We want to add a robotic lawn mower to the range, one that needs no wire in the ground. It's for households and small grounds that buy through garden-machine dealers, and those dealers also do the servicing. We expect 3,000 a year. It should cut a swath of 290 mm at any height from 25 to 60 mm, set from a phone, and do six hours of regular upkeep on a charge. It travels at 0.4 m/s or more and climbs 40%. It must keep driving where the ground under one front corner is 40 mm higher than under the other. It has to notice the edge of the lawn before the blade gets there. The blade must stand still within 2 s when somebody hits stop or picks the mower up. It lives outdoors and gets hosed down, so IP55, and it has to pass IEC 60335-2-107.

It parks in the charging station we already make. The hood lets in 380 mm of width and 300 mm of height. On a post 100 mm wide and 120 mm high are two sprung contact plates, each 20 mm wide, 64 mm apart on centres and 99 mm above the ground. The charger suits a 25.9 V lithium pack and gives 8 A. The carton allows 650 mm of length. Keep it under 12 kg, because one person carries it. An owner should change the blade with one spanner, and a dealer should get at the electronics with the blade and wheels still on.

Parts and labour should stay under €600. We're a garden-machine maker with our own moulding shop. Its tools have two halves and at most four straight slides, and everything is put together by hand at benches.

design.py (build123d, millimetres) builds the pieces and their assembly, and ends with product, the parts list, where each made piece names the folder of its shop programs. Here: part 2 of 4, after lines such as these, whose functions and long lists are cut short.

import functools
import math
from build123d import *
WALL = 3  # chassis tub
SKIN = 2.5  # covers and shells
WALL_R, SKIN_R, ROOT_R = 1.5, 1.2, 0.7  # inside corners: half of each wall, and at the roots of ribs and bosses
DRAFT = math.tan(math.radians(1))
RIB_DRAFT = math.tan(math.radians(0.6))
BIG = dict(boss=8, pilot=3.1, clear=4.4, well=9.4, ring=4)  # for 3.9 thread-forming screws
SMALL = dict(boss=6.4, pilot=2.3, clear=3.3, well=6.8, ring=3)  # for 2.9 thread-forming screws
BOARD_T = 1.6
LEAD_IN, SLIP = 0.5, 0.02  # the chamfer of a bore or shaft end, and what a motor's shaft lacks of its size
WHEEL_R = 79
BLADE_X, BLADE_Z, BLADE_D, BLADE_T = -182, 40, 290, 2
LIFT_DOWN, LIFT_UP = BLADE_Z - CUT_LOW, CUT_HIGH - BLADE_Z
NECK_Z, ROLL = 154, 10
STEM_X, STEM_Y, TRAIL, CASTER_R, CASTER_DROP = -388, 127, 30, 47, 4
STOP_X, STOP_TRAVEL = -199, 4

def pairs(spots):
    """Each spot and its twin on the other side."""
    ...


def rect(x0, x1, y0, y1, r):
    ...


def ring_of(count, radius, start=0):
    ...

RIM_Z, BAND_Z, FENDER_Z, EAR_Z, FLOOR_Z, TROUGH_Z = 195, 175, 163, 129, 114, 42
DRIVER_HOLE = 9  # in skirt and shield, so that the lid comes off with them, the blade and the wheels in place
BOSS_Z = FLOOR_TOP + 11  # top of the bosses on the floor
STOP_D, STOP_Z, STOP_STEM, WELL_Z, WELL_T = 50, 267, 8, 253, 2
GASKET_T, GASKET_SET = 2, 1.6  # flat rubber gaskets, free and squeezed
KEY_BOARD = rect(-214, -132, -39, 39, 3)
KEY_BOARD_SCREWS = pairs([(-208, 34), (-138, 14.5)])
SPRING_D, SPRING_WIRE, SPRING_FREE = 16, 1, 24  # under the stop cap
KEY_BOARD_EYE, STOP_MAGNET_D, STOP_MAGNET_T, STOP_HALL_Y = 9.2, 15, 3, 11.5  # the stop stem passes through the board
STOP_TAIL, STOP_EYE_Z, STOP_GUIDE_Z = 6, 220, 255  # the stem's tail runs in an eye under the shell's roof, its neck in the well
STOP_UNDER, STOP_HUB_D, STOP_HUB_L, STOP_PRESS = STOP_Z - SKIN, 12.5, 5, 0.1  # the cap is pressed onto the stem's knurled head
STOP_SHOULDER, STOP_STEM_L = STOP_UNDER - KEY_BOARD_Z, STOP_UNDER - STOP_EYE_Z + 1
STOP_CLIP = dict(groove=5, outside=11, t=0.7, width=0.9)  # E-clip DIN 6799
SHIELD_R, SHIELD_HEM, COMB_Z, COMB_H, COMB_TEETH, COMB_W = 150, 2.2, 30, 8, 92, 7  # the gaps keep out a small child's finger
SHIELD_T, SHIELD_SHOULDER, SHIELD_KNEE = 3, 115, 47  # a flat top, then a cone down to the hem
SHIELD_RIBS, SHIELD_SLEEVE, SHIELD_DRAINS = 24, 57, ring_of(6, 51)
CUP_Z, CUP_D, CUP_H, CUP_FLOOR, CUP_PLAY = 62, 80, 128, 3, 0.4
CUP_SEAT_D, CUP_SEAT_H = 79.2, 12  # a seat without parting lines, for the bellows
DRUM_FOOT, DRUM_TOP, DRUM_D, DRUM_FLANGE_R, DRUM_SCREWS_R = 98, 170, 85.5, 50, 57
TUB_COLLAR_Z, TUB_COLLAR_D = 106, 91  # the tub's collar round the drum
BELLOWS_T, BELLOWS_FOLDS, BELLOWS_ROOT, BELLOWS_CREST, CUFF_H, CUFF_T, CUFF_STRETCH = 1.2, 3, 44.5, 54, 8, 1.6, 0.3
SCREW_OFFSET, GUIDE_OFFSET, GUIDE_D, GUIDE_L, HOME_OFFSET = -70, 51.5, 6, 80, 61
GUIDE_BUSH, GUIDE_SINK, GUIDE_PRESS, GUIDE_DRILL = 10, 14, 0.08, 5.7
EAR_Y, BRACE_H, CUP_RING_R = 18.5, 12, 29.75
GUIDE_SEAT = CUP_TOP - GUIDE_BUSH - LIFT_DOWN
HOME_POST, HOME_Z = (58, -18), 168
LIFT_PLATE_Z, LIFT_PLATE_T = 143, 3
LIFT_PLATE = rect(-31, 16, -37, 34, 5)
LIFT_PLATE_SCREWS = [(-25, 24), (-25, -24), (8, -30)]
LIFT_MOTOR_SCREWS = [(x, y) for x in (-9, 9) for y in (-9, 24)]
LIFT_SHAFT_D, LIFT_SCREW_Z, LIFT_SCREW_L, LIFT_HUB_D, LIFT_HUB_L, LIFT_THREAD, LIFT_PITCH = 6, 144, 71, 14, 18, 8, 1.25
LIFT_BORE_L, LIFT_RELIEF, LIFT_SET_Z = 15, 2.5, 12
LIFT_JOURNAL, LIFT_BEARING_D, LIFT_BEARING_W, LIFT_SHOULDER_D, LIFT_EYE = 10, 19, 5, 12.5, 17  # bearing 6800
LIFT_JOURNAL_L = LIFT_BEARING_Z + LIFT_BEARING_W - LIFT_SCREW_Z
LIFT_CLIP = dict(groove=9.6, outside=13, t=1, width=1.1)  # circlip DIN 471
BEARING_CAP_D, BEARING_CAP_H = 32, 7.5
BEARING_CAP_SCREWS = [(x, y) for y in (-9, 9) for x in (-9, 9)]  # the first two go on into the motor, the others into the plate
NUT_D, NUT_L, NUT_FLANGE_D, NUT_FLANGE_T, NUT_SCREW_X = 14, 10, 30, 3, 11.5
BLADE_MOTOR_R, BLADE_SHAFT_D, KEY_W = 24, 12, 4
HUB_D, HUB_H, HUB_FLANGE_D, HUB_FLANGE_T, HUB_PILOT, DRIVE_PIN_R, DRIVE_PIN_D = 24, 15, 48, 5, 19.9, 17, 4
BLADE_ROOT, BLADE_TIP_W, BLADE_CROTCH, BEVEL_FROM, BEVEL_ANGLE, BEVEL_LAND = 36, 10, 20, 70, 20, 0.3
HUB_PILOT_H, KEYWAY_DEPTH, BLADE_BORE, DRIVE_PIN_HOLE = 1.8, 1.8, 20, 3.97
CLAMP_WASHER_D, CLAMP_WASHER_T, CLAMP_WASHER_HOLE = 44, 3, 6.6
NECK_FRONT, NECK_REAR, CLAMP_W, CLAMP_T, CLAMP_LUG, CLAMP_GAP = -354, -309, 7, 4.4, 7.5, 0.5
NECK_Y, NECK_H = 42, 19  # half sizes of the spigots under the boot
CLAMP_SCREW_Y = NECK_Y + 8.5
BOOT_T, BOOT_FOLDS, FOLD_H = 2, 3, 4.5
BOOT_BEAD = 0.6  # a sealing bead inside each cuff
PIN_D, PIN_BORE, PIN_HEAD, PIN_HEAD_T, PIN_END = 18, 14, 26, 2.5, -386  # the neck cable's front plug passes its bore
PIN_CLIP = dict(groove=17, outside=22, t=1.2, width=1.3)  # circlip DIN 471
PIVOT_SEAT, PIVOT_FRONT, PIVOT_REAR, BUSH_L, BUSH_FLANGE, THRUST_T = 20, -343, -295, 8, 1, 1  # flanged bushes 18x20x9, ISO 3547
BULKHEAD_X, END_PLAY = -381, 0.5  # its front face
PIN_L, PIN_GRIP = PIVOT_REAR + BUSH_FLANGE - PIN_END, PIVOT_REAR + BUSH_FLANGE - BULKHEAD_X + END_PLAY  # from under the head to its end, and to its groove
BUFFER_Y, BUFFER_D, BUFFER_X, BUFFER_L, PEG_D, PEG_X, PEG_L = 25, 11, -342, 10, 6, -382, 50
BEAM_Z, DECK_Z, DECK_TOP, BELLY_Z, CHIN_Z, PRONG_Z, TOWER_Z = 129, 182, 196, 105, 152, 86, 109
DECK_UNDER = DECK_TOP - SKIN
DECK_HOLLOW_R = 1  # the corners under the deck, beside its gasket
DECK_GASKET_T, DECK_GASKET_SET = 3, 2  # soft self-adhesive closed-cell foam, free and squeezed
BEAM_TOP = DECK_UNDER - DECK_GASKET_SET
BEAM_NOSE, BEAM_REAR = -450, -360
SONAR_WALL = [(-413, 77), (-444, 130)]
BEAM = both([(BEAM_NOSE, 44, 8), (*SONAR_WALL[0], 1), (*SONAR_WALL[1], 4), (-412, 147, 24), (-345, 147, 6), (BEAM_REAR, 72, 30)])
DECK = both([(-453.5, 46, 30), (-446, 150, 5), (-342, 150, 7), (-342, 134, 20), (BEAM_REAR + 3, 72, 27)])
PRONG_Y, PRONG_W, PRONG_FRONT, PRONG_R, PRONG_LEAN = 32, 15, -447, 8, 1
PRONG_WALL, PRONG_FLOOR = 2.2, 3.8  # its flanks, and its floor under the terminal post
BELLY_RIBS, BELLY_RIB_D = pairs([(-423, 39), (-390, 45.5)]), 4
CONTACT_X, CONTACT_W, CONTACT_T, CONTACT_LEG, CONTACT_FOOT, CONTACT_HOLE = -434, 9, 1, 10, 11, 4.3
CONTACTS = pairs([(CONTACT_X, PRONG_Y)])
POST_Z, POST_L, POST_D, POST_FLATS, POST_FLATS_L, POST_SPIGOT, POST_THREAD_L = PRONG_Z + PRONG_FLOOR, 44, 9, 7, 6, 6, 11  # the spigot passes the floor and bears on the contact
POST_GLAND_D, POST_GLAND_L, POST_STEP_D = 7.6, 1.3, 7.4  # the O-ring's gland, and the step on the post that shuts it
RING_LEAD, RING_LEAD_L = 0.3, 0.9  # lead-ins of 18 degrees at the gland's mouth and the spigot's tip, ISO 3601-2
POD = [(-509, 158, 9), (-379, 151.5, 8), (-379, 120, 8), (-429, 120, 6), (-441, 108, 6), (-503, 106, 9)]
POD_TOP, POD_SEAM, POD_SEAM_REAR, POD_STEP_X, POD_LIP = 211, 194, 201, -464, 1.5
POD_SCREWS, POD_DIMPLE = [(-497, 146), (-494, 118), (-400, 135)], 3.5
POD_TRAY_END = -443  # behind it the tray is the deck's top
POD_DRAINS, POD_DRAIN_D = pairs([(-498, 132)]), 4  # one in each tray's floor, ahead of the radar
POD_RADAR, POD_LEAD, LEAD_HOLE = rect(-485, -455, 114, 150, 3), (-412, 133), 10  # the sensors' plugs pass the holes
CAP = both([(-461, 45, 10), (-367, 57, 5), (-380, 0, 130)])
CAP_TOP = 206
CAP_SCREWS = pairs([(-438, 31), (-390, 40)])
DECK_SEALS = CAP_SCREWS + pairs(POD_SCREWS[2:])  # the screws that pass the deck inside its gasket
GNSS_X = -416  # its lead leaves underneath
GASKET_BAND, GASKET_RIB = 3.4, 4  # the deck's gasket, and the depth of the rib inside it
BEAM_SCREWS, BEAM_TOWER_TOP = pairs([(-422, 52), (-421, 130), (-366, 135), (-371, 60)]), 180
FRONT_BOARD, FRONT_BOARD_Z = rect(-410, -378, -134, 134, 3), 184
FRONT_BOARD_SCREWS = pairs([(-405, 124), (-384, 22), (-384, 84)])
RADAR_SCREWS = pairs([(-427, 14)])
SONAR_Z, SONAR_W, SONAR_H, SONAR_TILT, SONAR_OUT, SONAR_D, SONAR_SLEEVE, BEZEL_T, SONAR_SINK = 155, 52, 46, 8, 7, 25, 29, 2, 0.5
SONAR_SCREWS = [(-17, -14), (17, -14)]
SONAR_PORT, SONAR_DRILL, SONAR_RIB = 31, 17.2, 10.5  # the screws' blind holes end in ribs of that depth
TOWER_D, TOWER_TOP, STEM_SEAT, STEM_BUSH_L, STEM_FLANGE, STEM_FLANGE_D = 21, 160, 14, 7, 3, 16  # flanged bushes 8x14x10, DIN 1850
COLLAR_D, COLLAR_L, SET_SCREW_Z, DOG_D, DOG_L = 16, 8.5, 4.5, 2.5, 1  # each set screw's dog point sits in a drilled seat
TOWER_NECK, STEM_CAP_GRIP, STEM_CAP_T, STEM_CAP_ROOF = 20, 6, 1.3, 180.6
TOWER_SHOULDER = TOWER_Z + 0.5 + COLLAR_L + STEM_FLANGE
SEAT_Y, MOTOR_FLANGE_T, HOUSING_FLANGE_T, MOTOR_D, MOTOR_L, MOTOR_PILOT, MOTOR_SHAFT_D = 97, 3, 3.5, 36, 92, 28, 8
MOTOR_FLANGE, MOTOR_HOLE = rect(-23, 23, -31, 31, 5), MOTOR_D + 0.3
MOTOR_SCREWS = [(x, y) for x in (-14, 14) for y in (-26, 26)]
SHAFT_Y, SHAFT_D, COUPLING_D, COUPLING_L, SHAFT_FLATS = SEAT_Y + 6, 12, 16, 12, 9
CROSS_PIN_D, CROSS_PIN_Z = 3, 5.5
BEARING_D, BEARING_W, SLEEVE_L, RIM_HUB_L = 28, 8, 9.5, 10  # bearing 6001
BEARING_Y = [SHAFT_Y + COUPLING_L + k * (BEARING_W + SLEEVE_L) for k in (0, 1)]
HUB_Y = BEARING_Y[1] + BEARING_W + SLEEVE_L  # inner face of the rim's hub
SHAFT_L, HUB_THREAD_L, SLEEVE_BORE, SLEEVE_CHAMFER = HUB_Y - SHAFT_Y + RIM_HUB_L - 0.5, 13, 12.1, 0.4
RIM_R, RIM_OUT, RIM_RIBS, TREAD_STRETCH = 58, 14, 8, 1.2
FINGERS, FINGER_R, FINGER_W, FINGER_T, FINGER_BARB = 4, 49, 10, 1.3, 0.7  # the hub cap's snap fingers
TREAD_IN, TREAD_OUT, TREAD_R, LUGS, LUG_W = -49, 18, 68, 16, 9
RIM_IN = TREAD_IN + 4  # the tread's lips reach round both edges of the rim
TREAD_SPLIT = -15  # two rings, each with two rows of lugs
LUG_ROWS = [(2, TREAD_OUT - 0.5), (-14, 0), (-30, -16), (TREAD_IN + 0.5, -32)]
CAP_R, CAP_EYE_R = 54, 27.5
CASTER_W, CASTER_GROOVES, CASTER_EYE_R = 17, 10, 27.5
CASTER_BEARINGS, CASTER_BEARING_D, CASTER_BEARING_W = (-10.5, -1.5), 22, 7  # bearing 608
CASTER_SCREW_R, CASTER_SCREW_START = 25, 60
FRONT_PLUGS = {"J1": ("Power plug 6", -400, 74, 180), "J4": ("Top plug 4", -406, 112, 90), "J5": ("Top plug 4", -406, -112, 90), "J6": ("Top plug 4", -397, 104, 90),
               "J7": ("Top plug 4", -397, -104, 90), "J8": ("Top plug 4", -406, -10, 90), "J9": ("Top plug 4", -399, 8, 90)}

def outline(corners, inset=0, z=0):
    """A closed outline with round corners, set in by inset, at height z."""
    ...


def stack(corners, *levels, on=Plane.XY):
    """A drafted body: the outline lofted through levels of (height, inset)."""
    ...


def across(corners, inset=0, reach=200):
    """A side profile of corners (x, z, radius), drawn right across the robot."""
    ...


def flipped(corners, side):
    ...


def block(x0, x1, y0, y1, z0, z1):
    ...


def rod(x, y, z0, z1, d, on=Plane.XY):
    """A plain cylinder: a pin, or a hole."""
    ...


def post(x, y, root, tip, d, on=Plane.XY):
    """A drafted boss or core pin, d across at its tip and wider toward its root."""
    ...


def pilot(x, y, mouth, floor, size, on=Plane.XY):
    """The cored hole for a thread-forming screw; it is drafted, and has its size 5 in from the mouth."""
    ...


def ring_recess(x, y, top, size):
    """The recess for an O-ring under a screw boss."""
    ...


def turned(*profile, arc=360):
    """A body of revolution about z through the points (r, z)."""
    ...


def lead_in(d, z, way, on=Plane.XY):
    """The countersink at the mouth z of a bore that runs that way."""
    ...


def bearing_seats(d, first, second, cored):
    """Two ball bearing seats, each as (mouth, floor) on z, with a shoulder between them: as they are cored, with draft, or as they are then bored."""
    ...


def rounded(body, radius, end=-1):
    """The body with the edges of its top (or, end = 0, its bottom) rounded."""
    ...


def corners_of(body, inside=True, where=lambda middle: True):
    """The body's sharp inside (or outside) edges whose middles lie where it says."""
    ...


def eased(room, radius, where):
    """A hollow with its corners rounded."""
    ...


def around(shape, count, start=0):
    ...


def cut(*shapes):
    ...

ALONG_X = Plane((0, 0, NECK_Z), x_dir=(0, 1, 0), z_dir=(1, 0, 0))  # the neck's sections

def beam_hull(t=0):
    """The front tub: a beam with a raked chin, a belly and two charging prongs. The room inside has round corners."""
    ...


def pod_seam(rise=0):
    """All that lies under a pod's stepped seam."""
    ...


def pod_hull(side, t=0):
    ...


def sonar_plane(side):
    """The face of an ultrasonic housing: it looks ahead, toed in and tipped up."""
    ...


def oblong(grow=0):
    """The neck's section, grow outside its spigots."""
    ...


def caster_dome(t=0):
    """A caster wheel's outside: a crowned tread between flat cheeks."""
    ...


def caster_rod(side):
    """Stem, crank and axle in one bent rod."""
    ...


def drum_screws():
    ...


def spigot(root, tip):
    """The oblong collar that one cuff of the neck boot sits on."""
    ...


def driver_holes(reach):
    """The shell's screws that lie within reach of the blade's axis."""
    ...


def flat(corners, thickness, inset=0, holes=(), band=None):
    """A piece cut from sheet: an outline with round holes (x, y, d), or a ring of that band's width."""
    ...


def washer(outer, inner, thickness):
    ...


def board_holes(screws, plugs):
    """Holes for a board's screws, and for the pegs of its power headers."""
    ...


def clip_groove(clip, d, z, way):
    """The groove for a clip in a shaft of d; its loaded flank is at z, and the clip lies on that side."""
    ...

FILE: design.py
def make_stop_stem():
    """z = 0 is the underside of the cap's top. The magnet sits between the shoulder and an E-clip."""
    r, tail = STOP_STEM / 2, STOP_TAIL / 2
    with BuildPart() as pin:
        add(turned((0, 0), (r - LEAD_IN, 0), (r, -LEAD_IN), (r, LEAD_IN - STOP_SHOULDER), (r - LEAD_IN, -STOP_SHOULDER), (tail, -STOP_SHOULDER), (tail, 1 - STOP_STEM_L), (tail - 1, -STOP_STEM_L), (0, -STOP_STEM_L)))
        cut(clip_groove(STOP_CLIP, STOP_TAIL, -STOP_SHOULDER - STOP_MAGNET_T - STOP_CLIP["t"] - 0.05, 1))
    return pin.part


def make_stop_cap():
    """z = 0 is the underside of its top."""
    hem = WELL_Z + STOP_TRAVEL - STOP_UNDER
    with BuildPart() as cap:
        add(rounded(post(0, 0, hem, SKIN, STOP_D - 0.2), 2.5))
        cut(rounded(post(0, 0, hem - 1, 0, STOP_D - 4.4), SKIN_R))
        add(post(0, 0, 1, -STOP_HUB_L, STOP_HUB_D))
        fillet(corners_of(cap.part), ROOT_R)
        cut(post(0, 0, -STOP_HUB_L, 0, STOP_STEM - STOP_PRESS))
    return cap.part


def make_stop_spring():
    return washer(SPRING_D, SPRING_D - 2 * SPRING_WIRE, STOP_UNDER - WELL_Z)


def make_keypad_board():
    return flat(KEY_BOARD, BOARD_T, holes=[(STOP_X, 0, KEY_BOARD_EYE), *((x, y, 3.2) for x, y in KEY_BOARD_SCREWS)])


# ---- Lift and blade, each about the blade's axis or the lift screw's
def motor_holes():
    """In turn, one holds the motor in its cup and one the shield under it."""
    return ring_of(6, BLADE_MOTOR_R, 30)


def make_motor_cup():
    top, r, crest = CUP_H, CUP_D / 2, CUP_H + BRACE_H
    with BuildPart() as arms:  # an ear for the lift nut and a tab for the guide rod, ridged underneath for draft
        add([stack(rect(SCREW_OFFSET - 17, -20, -EAR_Y, EAR_Y, 11), (top - 4, 0), (top, 0)), stack(rect(30, HOME_OFFSET + 4.5, -7, 7, 6), (top - 4, 0), (top, 0))])
        add(Solid.extrude(Face(Wire.make_polygon([(-100, y, top - z) for y, z in ((-20, 0), (-20, 3.2), (0, 3.9), (20, 3.2), (20, 0))])), (200, 0, 0)), mode=Mode.INTERSECT)
    with BuildPart() as braces:  # two ribs tie the ear to a raised quarter of the wall
        add([stack(rect(SCREW_OFFSET - 6, -30, s * (EAR_Y - 2.9), s * (EAR_Y - 0.3), 0.6), (top - 1, 0), (crest, 0.15)) for s in (1, -1)])
        add(across([(SCREW_OFFSET - 26, top - 3, 0.5), (-r - 2, crest - 0.5, 3), (0, crest - 0.5, 1), (0, top - 3, 1)]), mode=Mode.INTERSECT)
    with BuildPart() as cup:
        seat = CUP_SEAT_D / 2
        add(turned((0, 0), (seat - 1, 0), (seat, 1), (seat + (CUP_SEAT_H - 1) * RIB_DRAFT, CUP_SEAT_H), (r, CUP_SEAT_H), (r, top), (0, top)))
        add([*arms.solids(), *braces.solids(), turned((r - 4, top), (r - 0.1, top), (r - 0.25, crest), (r - 4, crest), arc=90).rotate(Axis.Z, 135),
             rod(GUIDE_OFFSET, 0, top - GUIDE_BUSH, top, GUIDE_D + 5), *(rod(SCREW_OFFSET + s * NUT_SCREW_X, 0, top - 9, top, SMALL["boss"]) for s in (1, -1))])
        cut(post(0, 0, top, CUP_FLOOR, CUP_D - 7.5), post(0, 0, crest + 1, top, CUP_D - 4.6), rod(0, 0, 0, top, 25.3), rod(SCREW_OFFSET, 0, 0, top, NUT_D + 0.3), rod(GUIDE_OFFSET, 0, 0, top, GUIDE_D + 0.3),
            rod(HOME_OFFSET, 0, top - 1.5, top, 6.2), *(rod(SCREW_OFFSET + s * NUT_SCREW_X, 0, 0, top, SMALL["pilot"]) for s in (1, -1)),
            *(rod(x, y, 0, CUP_FLOOR + 1, 5.5) for x, y in motor_holes()))
        cut(washer(2 * CUP_RING_R + 2.1, 2 * CUP_RING_R - 2.1, 1.2).translate((0, 0, CUP_FLOOR - 1.2)))  # an O-ring lies round all holes in the floor
    return cup.part


def make_guide_drum(cored=False):
    """It is cored from both ends, and then bored to guide the cup over its whole length."""
    floor, flange = GUIDE_SEAT - GUIDE_SINK - 0.5, BOSS_Z + WALL
    bore, r, waist = (CUP_D + CUP_PLAY) / 2, DRUM_D / 2, (DRUM_FOOT + DRUM_TOP) / 2
    mouth, middle = bore - 0.1 * cored, bore - 0.46 * cored
    with BuildPart() as drum:
        add(turned((bore + LEAD_IN, DRUM_FOOT), (r - 0.6, DRUM_FOOT), (r - 0.1, DRUM_FOOT + 0.5), (r + 0.2, BOSS_Z), (DRUM_FLANGE_R, BOSS_Z), (DRUM_FLANGE_R, flange), (r + 0.7, flange), (r + 0.3, DRUM_TOP),
                   (bore + 0.8, DRUM_TOP), (mouth, DRUM_TOP - 0.8 - bore + mouth), (middle, waist), (mouth, DRUM_FOOT + LEAD_IN + bore - mouth)))
        fillet(corners_of(drum.part), SKIN_R)
        add([*around(stack(rect(r + 2, DRUM_SCREWS_R + 6, -6, 6, 4), (BOSS_Z, 0), (flange, 0)), 4, 45), stack(rect(r + 2, HOME_POST[0] + 5, HOME_POST[1] - 5, 8, 4), (BOSS_Z, 0), (flange, 0))])
        add([post(GUIDE_OFFSET, 0, flange - 1, GUIDE_SEAT, GUIDE_D + 5.5), post(*HOME_POST, flange - 1, HOME_Z, SMALL["boss"] + 0.6)])
        cut(*(rod(x, y, BOSS_Z, flange, BIG["clear"]) for x, y in drum_screws()), post(GUIDE_OFFSET, 0, GUIDE_SEAT, floor, 5), post(GUIDE_OFFSET, 0, BOSS_Z, floor, 4.4),
            pilot(*HOME_POST, HOME_Z, HOME_Z - 12, SMALL), post(*HOME_POST, BOSS_Z, HOME_Z - 12, 3))
        if not cored:
            cut(rod(GUIDE_OFFSET, 0, floor, GUIDE_SEAT, GUIDE_D - GUIDE_PRESS), drill_point(GUIDE_DRILL, floor, -1).translate((GUIDE_OFFSET, 0, 0)))
    return drum.part


def cuffs():
    """Inner radius and lower edge of the bellows' cuffs, on the cup and on the tub."""
    return (CUP_SEAT_D / 2 - CUFF_STRETCH, CUP_Z + CUP_SEAT_H - CUFF_H), (TUB_COLLAR_D / 2 - CUFF_STRETCH, FLOOR_Z - CUFF_H)


def bellows_line(t=0):
    """(r, z) up the inside of the bellows (t = 0) or up its outside (t = 1); it ends under the round root of the tub's collar."""
    (r0, z0), (r1, z1) = cuffs()
    low, high, flanks = z0 + CUFF_H + 2.5, z1 - 1, 2 * BELLOWS_FOLDS
    pitch = (high - low) / flanks
    wall = BELLOWS_T * math.hypot(pitch, BELLOWS_CREST - BELLOWS_ROOT) / pitch  # a flank's wall, measured along the radius
    folds = [((BELLOWS_CREST - wall if k % 2 else BELLOWS_ROOT - 1) + t * wall, low + k * pitch) for k in range(1, flanks)]
    return [(r0 + t * CUFF_T, z0), (r0 + t * CUFF_T, z0 + CUFF_H - t * 0.8), *folds, (r1 + t * CUFF_T, z1 - 0.6 + t * 0.6), (r1 + t * CUFF_T, z1 + CUFF_H - SKIN_R)]


def make_lift_seal():
    """A bellows from the tub to the cup: nothing slides through a seal, and the guide stays clean."""
    with BuildPart() as bellows:
        add(turned(*bellows_line(1), *reversed(bellows_line())))
    return bellows.part


def make_lift_plate(tapped=True):
    return flat(LIFT_PLATE, LIFT_PLATE_T, holes=lift_plate_holes() + [(x, y, 3) for x, y in BEARING_CAP_SCREWS[2:] if tapped])


def lift_plate_holes():
    return [(0, 0, LIFT_EYE), *((x, y, 4.5) for x, y in LIFT_PLATE_SCREWS), *((x, y, 3.4) for x, y in LIFT_MOTOR_SCREWS)]


def drill_point(d, z, way):
    """The 118 degree cone at the end of a drilled hole."""
    return turned((0, z), (d / 2, z), (0, z + way * 0.3 * d))


SIDEWAYS = Plane.YZ  # a cross hole, along +x


def make_lift_screw():
    """A ball bearing between its shoulder and a circlip takes the thrust both ways; the motor only turns it."""
    journal, shoulder, hub, r, top = LIFT_JOURNAL / 2, LIFT_SHOULDER_D / 2, LIFT_HUB_D / 2, LIFT_THREAD / 2, LIFT_JOURNAL_L
    with BuildPart() as screw:
        add(turned((0, 0), (journal - 0.3, 0), (journal, 0.3), (journal, top), (shoulder, top), (shoulder, top + 1), (hub, top + 1), (hub, LIFT_HUB_L), (r - 1, LIFT_HUB_L), (r - 1, LIFT_HUB_L + LIFT_RELIEF),
                   (r, LIFT_HUB_L + LIFT_RELIEF), (r, LIFT_SCREW_L - 1), (r - 1, LIFT_SCREW_L), (0, LIFT_SCREW_L)))
        cut(rod(0, 0, 0, LIFT_BORE_L, LIFT_SHAFT_D), drill_point(LIFT_SHAFT_D, LIFT_BORE_L, 1), lead_in(LIFT_SHAFT_D, 0, 1), rod(0, LIFT_SET_Z, 0, hub + 1, 4, SIDEWAYS),
            clip_groove(LIFT_CLIP, LIFT_JOURNAL, top - LIFT_BEARING_W - LIFT_CLIP["t"] - 0.05, 1))
    return screw.part


def make_bearing_cap():
    """It clamps the outer ring of the lift screw's bearing to the plate."""
    with BuildPart() as cap:
        add(washer(BEARING_CAP_D, LIFT_EYE, BEARING_CAP_H))
        cut(rod(0, 0, 0, LIFT_BEARING_W, LIFT_BEARING_D), turned((0, 0), (LIFT_BEARING_D / 2 + 0.3, 0), (LIFT_BEARING_D / 2, 0.3), (0, 0.3)), *(rod(x, y, 0, BEARING_CAP_H, 3.2) for x, y in BEARING_CAP_SCREWS))
    return cap.part


def make_lift_nut():
    with BuildPart() as nut:
        add(turned((0, -NUT_L), (NUT_D / 2 - 0.5, -NUT_L), (NUT_D / 2, 0.5 - NUT_L), (NUT_D / 2, 0), (NUT_FLANGE_D / 2, 0), (NUT_FLANGE_D / 2, NUT_FLANGE_T), (0, NUT_FLANGE_T)))
        cut(rod(0, 0, -NUT_L, NUT_FLANGE_T, LIFT_THREAD), *(rod(s * NUT_SCREW_X, 0, 0, NUT_FLANGE_T, 3.2) for s in (1, -1)))
    return nut.part


def shield_line(t=0):
    """(r, z) along the shield's top face (t = 0) or its underside (t = 1), from the shoulder to the hem's edge."""
    r = SHIELD_R - t * SHIELD_HEM
    return [(SHIELD_SHOULDER - 0.6 * t, CUP_Z - t * SHIELD_T), (r - 0.15, SHIELD_KNEE - 2.1 * t), (r, COMB_Z + COMB_H)]


def make_blade_shield():
    """The cone and the ribs that run out over it keep the hem round when it is pushed toward the blade."""
    hem, r, under, sleeve, seat = COMB_Z + COMB_H, SHIELD_R, CUP_Z - SHIELD_T, SHIELD_SLEEVE, CUP_SEAT_D / 2 + 0.2
    stop = FLOOR_Z - LIFT_UP  # the sleeve guards the bellows, and meets the tub at the top of the lift
    with BuildPart() as shield:
        add(turned((0, under), (0, CUP_Z), (seat, CUP_Z), (seat + 0.1, CUP_Z + 3), (seat + 2.2, CUP_Z + 3), (seat + 2.3, CUP_Z), (sleeve - 0.2, CUP_Z), (sleeve + 0.15, stop), (sleeve + 2, stop), (sleeve + 2.35, CUP_Z),
                   *shield_line(), *reversed(shield_line(1)), (16.2, under), (16, under - 10), (14.2, under - 10), (14, under)))
        fillet(corners_of(shield.part, where=lambda p: abs(math.hypot(p.X, p.Y) - seat) > 1), WALL_R)
        tooth = Solid.make_loft([outline(rect(r - SHIELD_HEM + g, r - 0.15 - g, -COMB_W / 2 + 5 * g, COMB_W / 2 - 5 * g, 0.5), 0, z) for z, g in ((hem, 0), (COMB_Z, 0.2))], ruled=True)
        crest = [(seat + 1, CUP_Z + 2.5), (sleeve + 1, CUP_Z + 3.5), (sleeve + 1.3, CUP_Z + 20), (SHIELD_SHOULDER, CUP_Z + 9), (r - 1.6, SHIELD_KNEE + 4)]
        side = [*crest, (r - 1.4, SHIELD_KNEE - 0.5), (SHIELD_SHOULDER, CUP_Z - 1), (seat + 1, CUP_Z - 1)]
        rib = stack(rect(30, r + 5, -1.1, 1.1, 0.5), (SHIELD_KNEE - 2, 0), (CUP_Z + 21, 0.4)) & Solid.extrude(Face(Wire.make_polygon([(x, -2, z) for x, z in side])), (0, 4, 0))
        add([*around(tooth, COMB_TEETH), *around(rib, SHIELD_RIBS, 180 / SHIELD_RIBS)])
        cut(rod(0, 0, under - 1, CUP_Z, 25.3), *(rod(x, y, under, CUP_Z, 5.5 if k % 2 else 10.5) for k, (x, y) in enumerate(motor_holes())),
            *(rod(x, y, under, CUP_Z, 6) for x, y in SHIELD_DRAINS), *(post(x - BLADE_X, y, CUP_Z + 1, SHIELD_KNEE, DRIVER_HOLE) for x, y in driver_holes(SHIELD_R)))
    return shield.part


def make_blade_hub():
    pilot, flange, boss = HUB_PILOT / 2, HUB_FLANGE_D / 2, HUB_D / 2
    with BuildPart() as hub:
        add(turned((0, -HUB_PILOT_H), (pilot - 0.3, -HUB_PILOT_H), (pilot, 0.3 - HUB_PILOT_H), (pilot, 0), (flange, 0), (flange, HUB_FLANGE_T), (boss, HUB_FLANGE_T), (boss, HUB_H - 0.5), (boss - 0.5, HUB_H), (0, HUB_H)))
        cut(rod(0, 0, -2, HUB_H, BLADE_SHAFT_D), lead_in(BLADE_SHAFT_D, HUB_H, -1), block(0, BLADE_SHAFT_D / 2 + KEYWAY_DEPTH, -KEY_W / 2, KEY_W / 2, -2, HUB_H), *(rod(0, s * DRIVE_PIN_R, 0, HUB_H, DRIVE_PIN_HOLE) for s in (1, -1)))
    return hub.part


def blade_edge():
    """One flank of an arm, from the crotch to the tip's corner."""
    return Vector(BLADE_ROOT, BLADE_ROOT), Vector(math.sqrt((BLADE_D / 2) ** 2 - BLADE_TIP_W ** 2), BLADE_TIP_W)


def blade_holes(bore=BLADE_BORE):
    return [(0, 0, bore), *((0, s * DRIVE_PIN_R, DRIVE_PIN_D + 0.6) for s in (1, -1))]


@functools.cache
def blade_blank():
    """The four-point star, before its edges are ground."""
    root, tip = blade_edge()
    with BuildSketch() as star:
        with BuildLine():
            for k in range(4):
                a, b, c, d = (p.rotate(Axis.Z, 90 * k) for p in (Vector(root.X, -root.Y), Vector(tip.X, -tip.Y), tip, root))
                Line(a, b)
                RadiusArc(b, c, -BLADE_D / 2)
                Line(c, d)
        make_face()
        fillet(star.vertices().sort_by_distance((0, 0, 0))[:4], BLADE_CROTCH)
        for x, y, d in blade_holes():
            with Locations((x, y)):
                Circle(d / 2, mode=Mode.SUBTRACT)
    return star.sketch


def blade_bevels():
    """The eight cutting edges, each with the metal on its left: the blade cuts both ways."""
    root, tip = blade_edge()
    way = (tip - root).normalized()
    inner, outer = root + way * ((BEVEL_FROM - root.X) / way.X), tip + way * 5
    edges = [(outer, inner), (Vector(inner.X, -inner.Y), Vector(outer.X, -outer.Y))]
    return [(a.rotate(Axis.Z, 90 * k), b.rotate(Axis.Z, 90 * k)) for k in range(4) for a, b in edges]


def make_blade():
    rise = math.tan(math.radians(BEVEL_ANGLE))
    with BuildPart() as blade:
        extrude(blade_blank(), BLADE_T)
        for a, b in blade_bevels():
            inward = Vector(0, 0, 1).cross(b - a).normalized()
            section = [a + inward * u + Vector(0, 0, z) for u, z in ((-0.5, BEVEL_LAND - 0.5 * rise), (6, BEVEL_LAND + 6 * rise), (-0.5, BEVEL_LAND + 6 * rise))]
            cut(Solid.extrude(Face(Wire.make_polygon(section)), b - a))
    return blade.part


def make_clamp_washer():
    return washer(CLAMP_WASHER_D, CLAMP_WASHER_HOLE, CLAMP_WASHER_T)


# ---- Drive wheels, each with z outward along the axle
def housing_seats():
    """The shoulder between the seats is 0.2 shorter than the sleeve, so that the hub screw does not preload the bearings."""
    start = SEAT_Y + MOTOR_FLANGE_T
    return (0, BEARING_Y[0] + BEARING_W - start + 0.2), (HUB_Y - 2.5 - start, BEARING_Y[1] - start)


def make_bearing_housing(cored=False):
    end = housing_seats()[1][0]
    with BuildPart() as housing:
        add([stack(MOTOR_FLANGE, (0, 0), (HOUSING_FLANGE_T, 0.1)), post(0, 0, 1, end, BEARING_D + 5.4)])
        add(stack(rect(-1.1, 1.1, -30, 30, 0.6), (1, 0), (22, 0.25)) & stack([(-31, 0, 1), (-12, 24, 1), (12, 24, 1), (31, 0, 1)], (-5, 0), (5, 0), on=Plane.YZ))
        cut(bearing_seats(BEARING_D, *housing_seats(), cored), *(rod(x, y, 0, 5, BIG["clear"]) for x, y in MOTOR_SCREWS))
    return housing.part


def make_motor_gasket():
    return washer(MOTOR_D + 8, MOTOR_D, GASKET_T)


def make_wheel_shaft():
    hub, r, shoulder, end = COUPLING_D / 2, SHAFT_D / 2, SHAFT_L - RIM_HUB_L, SHAFT_L
    with BuildPart() as shaft:
        add(turned((0, 0), (hub - 0.5, 0), (hub, 0.5), (hub, COUPLING_L), (r, COUPLING_L), (r, end - 0.6), (r - 0.6, end), (0, end)))
        cut(*(block(-r, r, s * SHAFT_FLATS / 2 - 3 * (s < 0), s * SHAFT_FLATS / 2 + 3 * (s > 0), shoulder, end) for s in (1, -1)))
        cut(rod(0, 0, 0, COUPLING_L - 1.5, MOTOR_SHAFT_D), drill_point(MOTOR_SHAFT_D, COUPLING_L - 1.5, 1), lead_in(MOTOR_SHAFT_D, 0, 1), rod(0, CROSS_PIN_Z, -hub - 1, hub + 1, CROSS_PIN_D, SIDEWAYS))
        cut(rod(0, 0, end - HUB_THREAD_L, end, 6), rod(0, 0, end - HUB_THREAD_L - 4, end, 5), drill_point(5, end - HUB_THREAD_L - 4, -1))
    return shaft.part


def make_shaft_sleeve():
    with BuildPart() as sleeve:
        add(washer(COUPLING_D, SLEEVE_BORE, SLEEVE_L))
        chamfer(sleeve.edges().filter_by(GeomType.CIRCLE).group_by(SortBy.RADIUS)[-1], SLEEVE_CHAMFER)
    return sleeve.part


def rim_drum(stretch=0):
    """The rim's outside with the keys that drive the tread; the tread's bore is smaller by its stretch."""
    key = stack(rect(RIM_R - 2.2, RIM_R + 1.6, -1.6, 1.6, 0.8), (RIM_IN, -0.6), (RIM_OUT - 3, 0))
    return post(0, 0, RIM_IN, RIM_OUT, 2 * (RIM_R - stretch)) + around(key, RIM_RIBS, 180 / RIM_RIBS)


def rim_windows():
    """Openings in the web, between the ribs, for the hub cap's fingers."""
    half, outer = FINGER_W / 2 + 0.3, FINGER_R + 0.1
    return around(block(outer - FINGER_T - 2 * FINGER_BARB, outer, -half, half, RIM_HUB_L - WALL - 1, RIM_HUB_L + 1), FINGERS, 180 / RIM_RIBS)


def make_wheel_rim():
    web = RIM_HUB_L - WALL
    with BuildPart() as rim:
        add(rim_drum())
        cut(post(0, 0, RIM_IN - 1, web, 2 * (RIM_R - SKIN)), post(0, 0, RIM_OUT + 1, RIM_HUB_L, 2 * (RIM_R - SKIN - 0.2)))
        rib = stack(rect(7.5, RIM_R - 1, -1.1, 1.1, 0.5), (web + 1, 0), (-36, 0.42)) & across([(0, 0.5, 0.5), (0, 12, 0.5), (70, 12, 0.5), (70, -42, 0.5), (21, 0.5, 3)])
        add([post(0, 0, web + 1, 0, SHAFT_D + 5.4), *around(rib, RIM_RIBS)])
        fillet(corners_of(rim.part, where=lambda p: math.hypot(p.X, p.Y) < RIM_R - 1 and abs(p.Z) > 1), SKIN_R)
        r, half = SHAFT_D / 2 + 0.1, SHAFT_FLATS / 2 + 0.1
        flats = [(half + LEAD_IN, 0), (half, LEAD_IN), (half, RIM_HUB_L)]
        between_flats = Solid.extrude(Face(Wire.make_polygon([(-9, s * y, z) for s in (1, -1) for y, z in flats[::s]])), (18, 0, 0))
        cut(*rim_windows(), turned((0, 0), (r + LEAD_IN, 0), (r, LEAD_IN), (r, RIM_HUB_L), (0, RIM_HUB_L)) & between_flats)
    return rim.part


def tread_ring(profile, rows):
    """A rubber ring with two staggered rows of lugs; the innermost row is bevelled toward the deck."""
    foot, tip = TREAD_R - 8, WHEEL_R + 1
    with BuildPart() as tread:
        add(turned(*profile))
        for row in rows:
            a, b = LUG_ROWS[row]
            side = [(foot, a), (TREAD_R + 1, a), (tip, a + (12 if row == len(LUG_ROWS) - 1 else 1)), (tip, b - 2), (TREAD_R + 1, b), (foot, b)]
            flanks = [(foot, -LUG_W / 2 - 1), (tip, -LUG_W / 2 + 1), (tip, LUG_W / 2 - 1), (foot, LUG_W / 2 + 1)]
            lug = Solid.extrude(Face(Wire.make_polygon([(x, -LUG_W, z) for x, z in side])), (0, 2 * LUG_W, 0))
            lug &= Solid.extrude(Face(Wire.make_polygon([(x, y, a - 1) for x, y in flanks])), (0, 0, b - a + 2))
            lug &= rod(0, 0, a - 1, b + 1, 2 * WHEEL_R).rotate(Axis.Z, 180)
            add(around(lug, LUGS, 180 / LUGS * (row % 2 == 0)))
        cut(rim_drum(TREAD_STRETCH))
    return tread.part


def make_outer_tread():
    """Glued to the inner ring, it makes one tyre that cannot walk off the rim."""
    lip = CAP_R + 0.6
    return tread_ring([(lip, TREAD_SPLIT), (TREAD_R, TREAD_SPLIT), (TREAD_R, TREAD_OUT - 7), (TREAD_R - 7, TREAD_OUT), (lip, TREAD_OUT)], (0, 1))


def make_inner_tread():
    return tread_ring([(CAP_R, TREAD_IN), (TREAD_R - 3, TREAD_IN), (TREAD_R, TREAD_IN + 3), (TREAD_R, TREAD_SPLIT), (CAP_R, TREAD_SPLIT)], (2, 3))


def finger_notches(low, high):
    """The gaps in the hub cap's skirt, one outside each finger."""
    return around(block(FINGER_R - FINGER_T / 2, 2 * CAP_R, -FINGER_W / 2 - 1, FINGER_W / 2 + 1, low, high), FINGERS)


def make_hub_cap():
    """Its skirt stands on the rim's web. Each barb has a lead-in of 25 degrees and a return of 45, so that it goes on by hand and can be prised off."""
    r, top, eye, web = CAP_R, TREAD_OUT, CAP_EYE_R, RIM_HUB_L - WALL
    back, barb = FINGER_R - FINGER_T, web + 0.1 - FINGER_BARB
    nose = barb - 0.3 - (FINGER_BARB + 0.5) / math.tan(math.radians(25))
    finger = [(back - 0.15, top - 1), (back, nose), (FINGER_R - 0.5, nose), (FINGER_R + FINGER_BARB, barb - 0.3), (FINGER_R + FINGER_BARB, barb), (FINGER_R, web + 0.1), (FINGER_R, top - 1)]
    with BuildPart() as cap:
        with BuildSketch(Plane.XZ):
            with BuildLine():
                ThreePointArc((0, top + 1), (eye / 2, top + 0.6), (eye - 1.5, top - 0.6))
                Polyline((eye - 1.5, top - 0.6), (eye, top - 0.6), (eye + 1, top + 0.8), (r - 1, top), (r, top - 1), (r, top - 2.4), (r - 1, top - 2.4), (r - 1.1, RIM_HUB_L),
                         (r - 2.6, RIM_HUB_L), (r - 2.7, top - 2.4), (r - 8, top - 2.4), (eye + 2, top - 1.6), (eye + 1, top - 2.8), (eye - 2, top - 2.8), (0, top - 1.3), (0, top + 1))
            make_face()
        revolve()
        cut(*finger_notches(0, top - 2.4))
        blade = Solid.extrude(Face(Wire.make_polygon([(x, -FINGER_W, z) for x, z in finger])), (0, 2 * FINGER_W, 0))
        add(around(blade & stack(rect(back - 3, r, -FINGER_W / 2, FINGER_W / 2, 0.5), (0, 0.2), (top, 0)), FINGERS))
    return cap.part


# ---- Neck, each with z along the pivot
def make_pivot_pin():
    """z = 0 under the head; the shank points to -z."""
    r = PIN_D / 2
    with BuildPart() as pin:
        add(turned((0, -PIN_L), (r - 0.8, -PIN_L), (r, 0.8 - PIN_L), (r, 0), (PIN_HEAD / 2, 0), (PIN_HEAD / 2, PIN_HEAD_T), (0, PIN_HEAD_T)))
        cut(rod(0, 0, -PIN_L, PIN_HEAD_T, PIN_BORE), lead_in(PIN_BORE, PIN_HEAD_T, -1), clip_groove(PIN_CLIP, PIN_D, -PIN_GRIP, -1))
    return pin.part


def make_roll_buffer():
    return washer(BUFFER_D, PEG_D - 0.3, BUFFER_L)

def boot_levels(t=0):
    """(x, inset) along the boot's inside, or t further out: a cuff, the folds, a cuff."""
    a, b = NECK_FRONT + CLAMP_W + 1, NECK_REAR - CLAMP_W - 1
    folds = [(a + (b - a) * k / (2 * BOOT_FOLDS), -t - (FOLD_H + 0.2 * t) * (k % 2)) for k in range(2 * BOOT_FOLDS + 1)]
    return [(NECK_FRONT, -t), *folds, (NECK_REAR, -t)]


def make_neck_boot():
    with BuildPart() as boot:
        add(stack(oblong(), *boot_levels(BOOT_T), on=ALONG_X))
        first, *folds, last = boot_levels()
        front, rear = ([(x - 1.5, 0), (x, BOOT_BEAD), (x + 1.5, 0)] for x in (NECK_FRONT + CLAMP_W / 2, NECK_REAR - CLAMP_W / 2))
        cut(stack(oblong(), first, *front, *folds, *rear, last, on=ALONG_X))
    return boot.part


def make_boot_clamp():
    """Half a clamp, standing on its split; one lug is drilled clear, the other takes the thread."""
    half, reach, lug = CLAMP_W / 2, CLAMP_SCREW_Y + 3.5, CLAMP_GAP + CLAMP_LUG
    with BuildPart() as clamp:
        add([stack(oblong(BOOT_T - 0.3 + CLAMP_T), (-half, 0), (half, 0), on=Plane.YZ), block(-half, half, -reach, reach, 0, lug)])
        add(stack(rect(-half, half, -reach, reach, 2), (CLAMP_GAP, 0), (NECK_H + 9, 0.45)), mode=Mode.INTERSECT)
        cut(stack(oblong(BOOT_T - 0.3), (-half, 0), (half, 0), on=Plane.YZ), post(0, CLAMP_SCREW_Y, 0, lug, SMALL["clear"] - 0.1), pilot(0, -CLAMP_SCREW_Y, 0, lug, SMALL))
    return clamp.part


# ---- Front module
def sonar_frame(grow=0):
    return rect(-SONAR_W / 2 - grow, SONAR_W / 2 + grow, -SONAR_H / 2 - grow, SONAR_H / 2 + grow, 8 + grow)


def sonar_port(side):
    """The opening behind an ultrasonic housing, cored from the front and on past the screws' ribs."""
    (x0, y0), (x1, y1) = SONAR_WALL
    return post(side * (y0 + y1) / 2, SONAR_Z - NECK_Z - 1.5, -480, x0 + SONAR_RIB / 2, SONAR_PORT, ALONG_X)


def pin_bore(cored):
    """The pivot pin's seat: as it is cored, with draft, or as it is then reamed."""
    ends = PIVOT_FRONT - BUSH_FLANGE, BULKHEAD_X - 2
    return post(0, 0, *ends, PIN_D - 1.4, ALONG_X) if cored else rod(0, 0, *ends, PIN_D + 0.03, ALONG_X) + lead_in(PIN_D + 0.03, ends[0] - THRUST_T, -1, ALONG_X)


def peg_bores(cored):
    """The stop pegs' seats: cored in the rear wall, then drilled through it and the bulkhead."""
    mouth = NECK_FRONT + CLAMP_W + 1
    return [post(s * BUFFER_Y, 0, mouth, BEAM_REAR - 5, PEG_D - 1, ALONG_X) if cored else rod(s * BUFFER_Y, 0, mouth, PEG_X - 1, PEG_D, ALONG_X) for s in (1, -1)]


def post_gland():
    """The hole for a terminal post, down from its seat: a lead-in, the O-ring's gland, and the way for the spigot."""
    r, hole, ledge = POST_GLAND_D / 2, (POST_SPIGOT + 0.15) / 2, -RING_LEAD_L - POST_GLAND_L
    return turned((0, 0), (r + RING_LEAD, 0), (r, -RING_LEAD_L), (r, ledge), (hole, ledge), (hole, -PRONG_FLOOR), (0, -PRONG_FLOOR))


def make_front_tub(cored=False):
    wall_x, thrust = BEAM_REAR - 2, PIVOT_FRONT - BUSH_FLANGE - THRUST_T
    with BuildPart() as beam:
        add([beam_hull(), *(post(STEM_X, s * STEM_Y, BEAM_Z + 1, TOWER_Z, TOWER_D) for s in (1, -1)), *(post(x, y, CHIN_Z, BELLY_Z + 2, BELLY_RIB_D) for x, y in BELLY_RIBS)])
        add([spigot(wall_x, NECK_FRONT + CLAMP_W), post(0, 0, wall_x, thrust, PIN_D + 6, ALONG_X), *(post(s * BUFFER_Y, 0, wall_x, NECK_FRONT + CLAMP_W, PEG_D + 5, ALONG_X) for s in (1, -1))])
        fillet(corners_of(beam.part), SKIN_R)
        cut(beam_hull(SKIN))
        with BuildPart(mode=Mode.PRIVATE) as inside:  # screw towers, caster towers and the pivot's bulkhead
            add([*(post(x, y, BEAM_Z, BEAM_TOWER_TOP, SMALL["well"] + 3.8) for x, y in BEAM_SCREWS), *(post(STEM_X, s * STEM_Y, BEAM_Z, TOWER_TOP, TOWER_NECK) for s in (1, -1)),
                 stack(rect(BULKHEAD_X, BULKHEAD_X + 2.6, -45, 45, 0.6), (BELLY_Z, -0.5), (NECK_Z + 14, 0.15))])
            for side in (1, -1):  # ribs that take the ultrasonic housings' screws
                wall = Plane(sonar_plane(side).origin, x_dir=sonar_plane(side).x_dir)
                add([stack(rect(x - 2.1, x + 2.1, SONAR_OUT, SONAR_OUT + SONAR_RIB, 0.8), (BEAM_Z - SONAR_Z, -0.2), (y + 3, 0), on=wall) for x, y in SONAR_SCREWS])
                stem = Vector(STEM_X, side * STEM_Y, 0)
                for x, y in ((STEM_X, 150), *BEAM_SCREWS[2:6:2]):  # ribs from a caster tower to the wall and to the screw towers beside it
                    span = Vector(x, side * y, 0) - stem
                    add(stack(rect(STEM_SEAT / 2 + 1, span.length, -0.9, 0.9, 0.5), (BEAM_Z, -0.25), (TOWER_TOP - STEM_CAP_GRIP - 2, 0), on=Plane(stem, x_dir=span)))
            add(beam_hull(1), mode=Mode.INTERSECT)
        add(inside.solids())
        fillet(corners_of(beam.part, where=lambda p: p.Z > BELLY_Z + 2), ROOT_R)
        add([block(x - POST_D, x + POST_D, y - PRONG_W / 2, y + PRONG_W / 2, PRONG_Z, POST_Z) & beam_hull(1) for x, y in CONTACTS])  # the terminal posts' seats
        seat, recess, stock = STEM_SEAT / 2, COLLAR_D / 2 + 0.7, cored * 0.3
        tower_bore = turned((0, TOWER_Z), (recess + 0.15, TOWER_Z), (recess, TOWER_SHOULDER), (seat - stock, TOWER_SHOULDER), (seat - 2.1 * stock, TOWER_TOP - STEM_BUSH_L - 1), (seat - stock, TOWER_TOP), (0, TOWER_TOP))
        cut(*(tower_bore.translate((STEM_X, s * STEM_Y, 0)) for s in (1, -1)), *(post(x, y, BEAM_Z - 1, BEAM_TOWER_TOP - SKIN, SMALL["well"]) for x, y in BEAM_SCREWS),
            pin_bore(cored), *peg_bores(cored), *map(sonar_port, (1, -1)))
        cut(*(ring_recess(x, y, BEAM_TOWER_TOP, SMALL) + rod(x, y, BEAM_TOWER_TOP - 4, BEAM_TOWER_TOP, SMALL["clear"]) for x, y in BEAM_SCREWS),
            *(post_gland().translate((x, y, POST_Z)) for x, y in CONTACTS))
        if not cored:
            cut(*(rod(x, y, -SONAR_DRILL, 0, 1.7, sonar_plane(s)) for s in (1, -1) for x, y in SONAR_SCREWS), *(lead_in(STEM_SEAT, TOWER_TOP, -1).translate((STEM_X, s * STEM_Y, 0)) for s in (1, -1)))
    return beam.part


def make_terminal_post():
    """z = 0 on its seat in the prong. Its spigot bears on the contact, so that no plastic lies in the joint; a spanner holds it by two flats."""
    r, step, spigot_r, top, tip = POST_D / 2, POST_STEP_D / 2, POST_SPIGOT / 2, POST_L, -PRONG_FLOOR
    with BuildPart() as terminal:
        add(turned((0, tip), (spigot_r - RING_LEAD, tip), (spigot_r, tip + RING_LEAD_L), (spigot_r, -RING_LEAD_L), (step, -RING_LEAD_L), (step, 0), (r, 0), (r, top), (0, top)))
        for end, way in ((tip, 1), (top, -1)):
            floor = end + way * (POST_THREAD_L + 3)
            cut(rod(0, 0, end, end + way * POST_THREAD_L, 4), rod(0, 0, end, floor, 3.3), drill_point(3.3, floor, way))
        cut(*(block(-r, r, *sorted((s * POST_FLATS / 2, s * POST_D)), top - POST_FLATS_L, top) for s in (1, -1)))
    return terminal.part


def make_front_gasket():
    return flat(BEAM, DECK_GASKET_T, -0.1, band=GASKET_BAND)


def pod_screw_seat(x):
    """The face under a pod lid's boss: a dimple in the tray, or the deck itself."""
    return DECK_Z + POD_DIMPLE + SKIN if x < BEAM_NOSE else DECK_TOP


def behind_tray(wall, top):
    return stack(rect(POD_TRAY_END + wall, -300, -200, 200, 1), (DECK_Z - 2, -0.2), (top, 0))


def deck_hollow(wall, top):
    """The room under the deck; it runs out under the pods' outer walls."""
    pods = [stack(flipped(POD, side), (DECK_Z - 1, wall - 0.2), (top, wall + 0.2)) & behind_tray(wall, top) for side in (1, -1)]
    return stack(DECK, (DECK_Z - 1, wall - 0.2), (top, wall)) + pods


def make_front_deck():
    outside = rounded(stack(DECK, (DECK_Z, 0), (DECK_TOP, 0.25)), 2.5)
    with BuildPart() as deck:
        add(outside)
        for side in (1, -1):  # a tray for each pod, with a tongue for its lid
            add([pod_hull(side) & pod_seam(), pod_hull(side, 1.4) & pod_seam(2)])
            tray = stack(flipped(POD, side), (DECK_Z + SKIN, SKIN + 0.5), (POD_TOP, SKIN + 0.15)) - outside - behind_tray(0, DECK_TOP)
            cut(eased(tray, SKIN_R, lambda p: p.Z < DECK_Z + SKIN + 0.1))
            add([post(x, side * y, DECK_Z + 1, pod_screw_seat(x), SMALL["well"] + 4) for x, y in POD_SCREWS[:2]])
            cut(*(post(x, side * y, DECK_Z - 1, DECK_Z + POD_DIMPLE, SMALL["well"]) for x, y in POD_SCREWS[:2]))
        cut(eased(deck_hollow(SKIN, DECK_UNDER), DECK_HOLLOW_R, lambda p: p.Z > DECK_Z))
        hangers = FRONT_BOARD_SCREWS + RADAR_SCREWS
        add([*(post(x, y, DECK_UNDER + 1, BEAM_TOWER_TOP, SMALL["boss"]) for x, y in BEAM_SCREWS), *(post(x, y, DECK_UNDER + 1, FRONT_BOARD_Z + BOARD_T, SMALL["boss"]) for x, y in hangers)])
        fillet(corners_of(deck.part, where=lambda p: abs(p.Z - DECK_UNDER) < 0.1 and abs(p.Y) < BEAM[3][1] - GASKET_BAND and p.X > POD_TRAY_END), ROOT_R)
        root, tip = DECK_UNDER + 0.5, DECK_UNDER - GASKET_RIB  # the rib that places the gasket, and leads the deck into the tub
        add(stack(BEAM, (root, GASKET_BAND - 0.1), (tip, GASKET_BAND + 0.3)) - stack(BEAM, (root, GASKET_BAND + 1.5), (tip, GASKET_BAND + 1.4)))
        cut(*(pilot(x, y, BEAM_TOWER_TOP, DECK_UNDER + 0.8, SMALL) for x, y in BEAM_SCREWS), *(pilot(x, y, FRONT_BOARD_Z + BOARD_T, DECK_UNDER + 0.8, SMALL) for x, y in hangers),
            *(rod(x, y, DECK_Z, DECK_TOP, SMALL["clear"]) for x, y in pairs(POD_SCREWS) + CAP_SCREWS),
            *(rod(x, y, DECK_Z, DECK_TOP, LEAD_HOLE) for x, y in pairs([POD_LEAD, (GNSS_X, 0)])), *(rod(x, y, DECK_Z, DECK_TOP, POD_DRAIN_D) for x, y in POD_DRAINS))
        cut(*(ring_recess(x, y, DECK_TOP, SMALL) for x, y in DECK_SEALS))
    return deck.part


def pod_lid(side):
    with BuildPart() as lid:
        add([pod_hull(side), pod_hull(side, -POD_LIP) & pod_seam(0.6 + POD_LIP)])
        cut(pod_seam(0.6), pod_hull(side, SKIN), pod_hull(side, 1.2) & pod_seam(2))
        add([post(x, side * y, POD_TOP - 1, pod_screw_seat(x), SMALL["boss"]) for x, y in POD_SCREWS])
        cut(*(pilot(x, side * y, pod_screw_seat(x), POD_TOP - 2.5, SMALL) for x, y in POD_SCREWS))
    return lid.part


def make_right_pod_lid():
    return pod_lid(1)


def make_left_pod_lid():
    with BuildPart() as lid:
        add(mirror(pod_lid(1), Plane.XZ, mode=Mode.PRIVATE))
    return lid.part


def make_antenna_cap():
    with BuildPart() as cap:
        add(rounded(stack(CAP, (DECK_TOP, 0), (CAP_TOP, 1)), 2.5))
        cut(rounded(stack(CAP, (DECK_TOP - 1, 2), (CAP_TOP - 2, 3)), SKIN_R))
        add([post(x, y, CAP_TOP - 1, DECK_TOP, SMALL["boss"]) for x, y in CAP_SCREWS])
        fillet(corners_of(cap.part), ROOT_R)
        cut(*(pilot(x, y, DECK_TOP, CAP_TOP - 2, SMALL) for x, y in CAP_SCREWS))
    return cap.part


def sonar_back():
    """The tub's drafted wall, as an ultrasonic housing sees it."""
    tilt, lean = math.radians(SONAR_TILT), math.radians(SONAR_TILT) + math.atan(DRAFT)
    depth = SONAR_OUT + (BEAM_TOP - SONAR_Z) * DRAFT
    return Plane((0, depth * math.sin(tilt), -depth * math.cos(tilt)), x_dir=(1, 0, 0), z_dir=(0, -math.sin(lean), math.cos(lean)))


def make_sonar_housing():
    """z = 0 is its rim; a sleeve behind the sunken face holds the transducer."""
    face, back = -SONAR_SINK, -SONAR_SINK - BEZEL_T
    with BuildPart() as housing:
        add(stack(sonar_frame(), (-14, -0.25), (0, 0)))
        cut(stack(sonar_frame(), (-15, BEZEL_T - 0.3), (back, BEZEL_T)), stack(sonar_frame(), (face, SKIN), (1, SKIN)))
        add([post(x, y, back + 0.5, -14, 5.4) for x, y in SONAR_SCREWS])
        split(bisect_by=sonar_back())
        add(post(0, 0, back + 0.5, face - 11, SONAR_SLEEVE - 0.2))
        fillet(corners_of(housing.part, where=lambda p: p.Z < face - 1), BEZEL_T / 2)
        bore = SONAR_D / 2
        cut(turned((0, 0), (bore + 1.6, 0), (bore + 1.6, face), (bore + 0.13, face - 1), (bore + 0.03, face - 9.5), (bore - 2, face - 9.5), (bore - 2, -14), (0, -14)), *(post(x, y, 0, -14, 2.4) for x, y in SONAR_SCREWS))
    return housing.part


def contact_bend():
    """The centre of the prong's front corner, and the contact's bend angle."""
    angle = 90 - PRONG_LEAN
    return (PRONG_FRONT + PRONG_R * math.tan(math.radians(angle / 2)), PRONG_Z + PRONG_R), angle


def make_charging_contact():
    """z = 0 is its underside, x = 0 its hole."""
    (centre, _), angle = contact_bend()
    with BuildPart() as contact:
        with BuildSketch(Plane.XZ):
            with BuildLine() as middle:
                start = (centre - CONTACT_X, CONTACT_T / 2)
                Line((start[0] + CONTACT_FOOT, start[1]), start)
                bend = JernArc(start, (-1, 0), PRONG_R + CONTACT_T / 2, -angle)
                Line(bend @ 1, bend @ 1 + (bend % 1) * CONTACT_LEG)
            trace(middle.line, CONTACT_T)
        extrude(amount=CONTACT_W / 2, both=True)
        cut(rod(0, 0, 0, CONTACT_T, CONTACT_HOLE))
    return contact.part


def make_front_board():
    return flat(FRONT_BOARD, BOARD_T, holes=board_holes(FRONT_BOARD_SCREWS, FRONT_PLUGS))


# ---- Casters
def make_right_caster_rod():
    return caster_rod(1)


def make_left_caster_rod():
    return caster_rod(-1)


def make_stem_cap():
    """A rubber cap over a caster's stem: it shuts the way in along the bushes, and the board above keeps it on."""
    hem, grip, inside, t = TOWER_TOP - STEM_CAP_GRIP, TOWER_NECK / 2 - 0.3, COLLAR_D / 2 + 1, STEM_CAP_T
    with BuildPart() as cap:
        add(rounded(turned((0, hem), (grip + t + 0.3, hem), (grip + t + 0.2, TOWER_TOP + 1), (inside + t, TOWER_TOP + 3), (inside + t - 0.2, STEM_CAP_ROOF + t), (0, STEM_CAP_ROOF + t)), 1.5))
        cut(turned((0, hem), (grip + 0.5, hem), (grip, hem + 0.8), (grip, TOWER_TOP), (inside, TOWER_TOP), (inside - 0.2, STEM_CAP_ROOF), (0, STEM_CAP_ROOF)))
    return cap.part


def caster_half(side):
    """One half of the hollow wheel, with the grooves in its tread."""
    with BuildPart() as half:
        add(caster_dome())
        cut(caster_dome(SKIN), block(-60, 60, -60, 60, -30 * (side > 0), 30 * (side < 0)))
        groove = Solid.extrude(Face(Wire.make_polygon([(30, y, side * z) for y, z in ((-0.7, 3), (0.7, 3), (1, CASTER_W + 1), (-1, CASTER_W + 1))])), (25, 0, 0))
        floor = [(CASTER_R - down, -2, side * z) for down, z in ((1, 3), (2.1, 8), (3.8, 12), (5.6, 14.8), (9.5, CASTER_W + 0.5), (-2, CASTER_W + 0.5), (-2, 3))]
        cut(*around(groove & Solid.extrude(Face(Wire.make_polygon(floor)), (0, 4, 0)), CASTER_GROOVES, 9 * side))
    return half.part


def caster_screws():
    return ring_of(3, CASTER_SCREW_R, CASTER_SCREW_START)


def caster_seats():
    inner, outer = CASTER_BEARINGS
    return (-CASTER_W, inner + CASTER_BEARING_W), (outer + CASTER_BEARING_W, outer)


def make_caster_wheel(cored=False):
    end = caster_seats()[1][0]
    with BuildPart() as wheel:
        add(caster_half(-1))
        add([post(0, 0, 1 - CASTER_W, end, CASTER_BEARING_D + 5), *(post(x, y, 1 - CASTER_W, 0, SMALL["well"] + 4) for x, y in caster_screws())])
        fillet(corners_of(wheel.part, where=lambda p: math.hypot(p.X, p.Y) < CASTER_SCREW_R + 7), SKIN_R)
        cut(bearing_seats(CASTER_BEARING_D, *caster_seats(), cored), *(post(x, y, -CASTER_W - 1, -SKIN, SMALL["well"]) for x, y in caster_screws()))
        cut(*(rod(x, y, -5, 0, SMALL["clear"]) for x, y in caster_screws()))
    return wheel.part


def make_caster_cover():
    with BuildPart() as cover:
        add(caster_half(1))
        add([post(x, y, CASTER_W - 1.2, 0, SMALL["boss"]) for x, y in caster_screws()])
        cut(turned((CASTER_EYE_R - 1.2, CASTER_W), (CASTER_EYE_R - 0.4, CASTER_W - 0.8), (CASTER_EYE_R + 0.4, CASTER_W - 0.8), (CASTER_EYE_R + 1.2, CASTER_W)),
            *(pilot(x, y, 0, CASTER_W - 2.4, SMALL) for x, y in caster_screws()))
    return cover.part


# ---- Standard and bought parts
def make_tapping_screw(d, length):
    """Pan head, cross recess."""
    head, high = 0.95 * d, 0.83 * d
    with BuildPart() as screw:
        add(turned((0, -length), (0.1 * d, -length), (d / 2, 0.8 * d - length), (d / 2, 0), (head, 0), (head, 0.58 * high), (0.66 * head, high), (0, high)))
        cut(*around(block(-d / 2, d / 2, -0.1 * d, 0.1 * d, 0.46 * high, high), 4)[:2])
    return screw.part


def hexagon(flats, z0, z1):
    return Solid.extrude(Face(Wire.make_polygon([(x, y, z0) for x, y in ring_of(6, flats / math.sqrt(3))])), (0, 0, z1 - z0))


def make_button_screw(d, length):
    """ISO 7380."""
    head, key = {3: (5.7, 2), 4: (7.6, 2.5), 5: (9.5, 3), 6: (10.5, 4)}[d]
    with BuildPart() as screw:
        add(turned((0, -length), (0.38 * d, -length), (d / 2, 0.12 * d - length), (d / 2, 0), (head / 2, 0), (head / 2, 0.08 * d), (0.45 * head, 0.22 * d), (0.62 * key, 0.55 * d), (0, 0.55 * d)))
        cut(hexagon(key, 0.2 * d, d))
    return screw.part


def make_rain_pin():
    """ISO 7380-2: its collar covers an O-ring."""
    with BuildPart() as pin:
        add([make_button_screw(3, 8), rod(0, 0, 0, 0.6, 6.9)])
    return pin.part


def make_blade_bolt():
    with BuildPart() as bolt:
        add([turned((0, -20), (2.4, -20), (3, -19.4), (3, 0), (0, 0)), hexagon(10, 0, 4)])
    return bolt.part


def make_set_screw():
    """ISO 4028, M4x5, with a dog point."""
    with BuildPart() as screw:
        add(turned((0, -4 - DOG_L), (DOG_D / 2, -4 - DOG_L), (DOG_D / 2, -4), (1.55, -4), (2, -3.5), (2, 0), (0, 0)))
        cut(hexagon(2, -1.5, 0))
    return screw.part


def make_nut():
    with BuildPart() as nut:
        add(hexagon(5.5, 0, 2.4))
        cut(rod(0, 0, 0, 2.4, 3))
    return nut.part


def make_dowel(d, length):
    with BuildPart() as pin:
        Cylinder(d / 2, length, align=(Align.CENTER, Align.CENTER, Align.MIN))
        chamfer(pin.edges().filter_by(GeomType.CIRCLE), d / 10)
    return pin.part


def make_grooved_pin(d, length):
    """ISO 8740; its three ridges are drawn as a plain oversize"""
    return make_dowel(d + 0.06, length)


def make_inner_ring(outer, bore, width):
    """A ball bearing's inner ring; its chamfers clear a turned shoulder."""
    with BuildPart() as ring:
        add(washer(outer, bore, width))
        chamfer(ring.edges().filter_by(GeomType.CIRCLE).group_by(SortBy.RADIUS)[0], 0.3)
    return ring.part


def make_bush(bore, seat, length, flange_d, flange_t):
    """A flanged plain bearing, with its running play and its press; z = 0 under the flange, the body points to -z."""
    inner, outer = bore / 2 + 0.05, seat / 2 + 0.04
    with BuildPart() as bush:
        add(turned((inner, -length), (outer - 0.5, -length), (outer, 0.5 - length), (outer, 0), (flange_d / 2, 0), (flange_d / 2, flange_t), (inner + 0.4, flange_t), (inner, flange_t - 0.4)))
    return bush.part
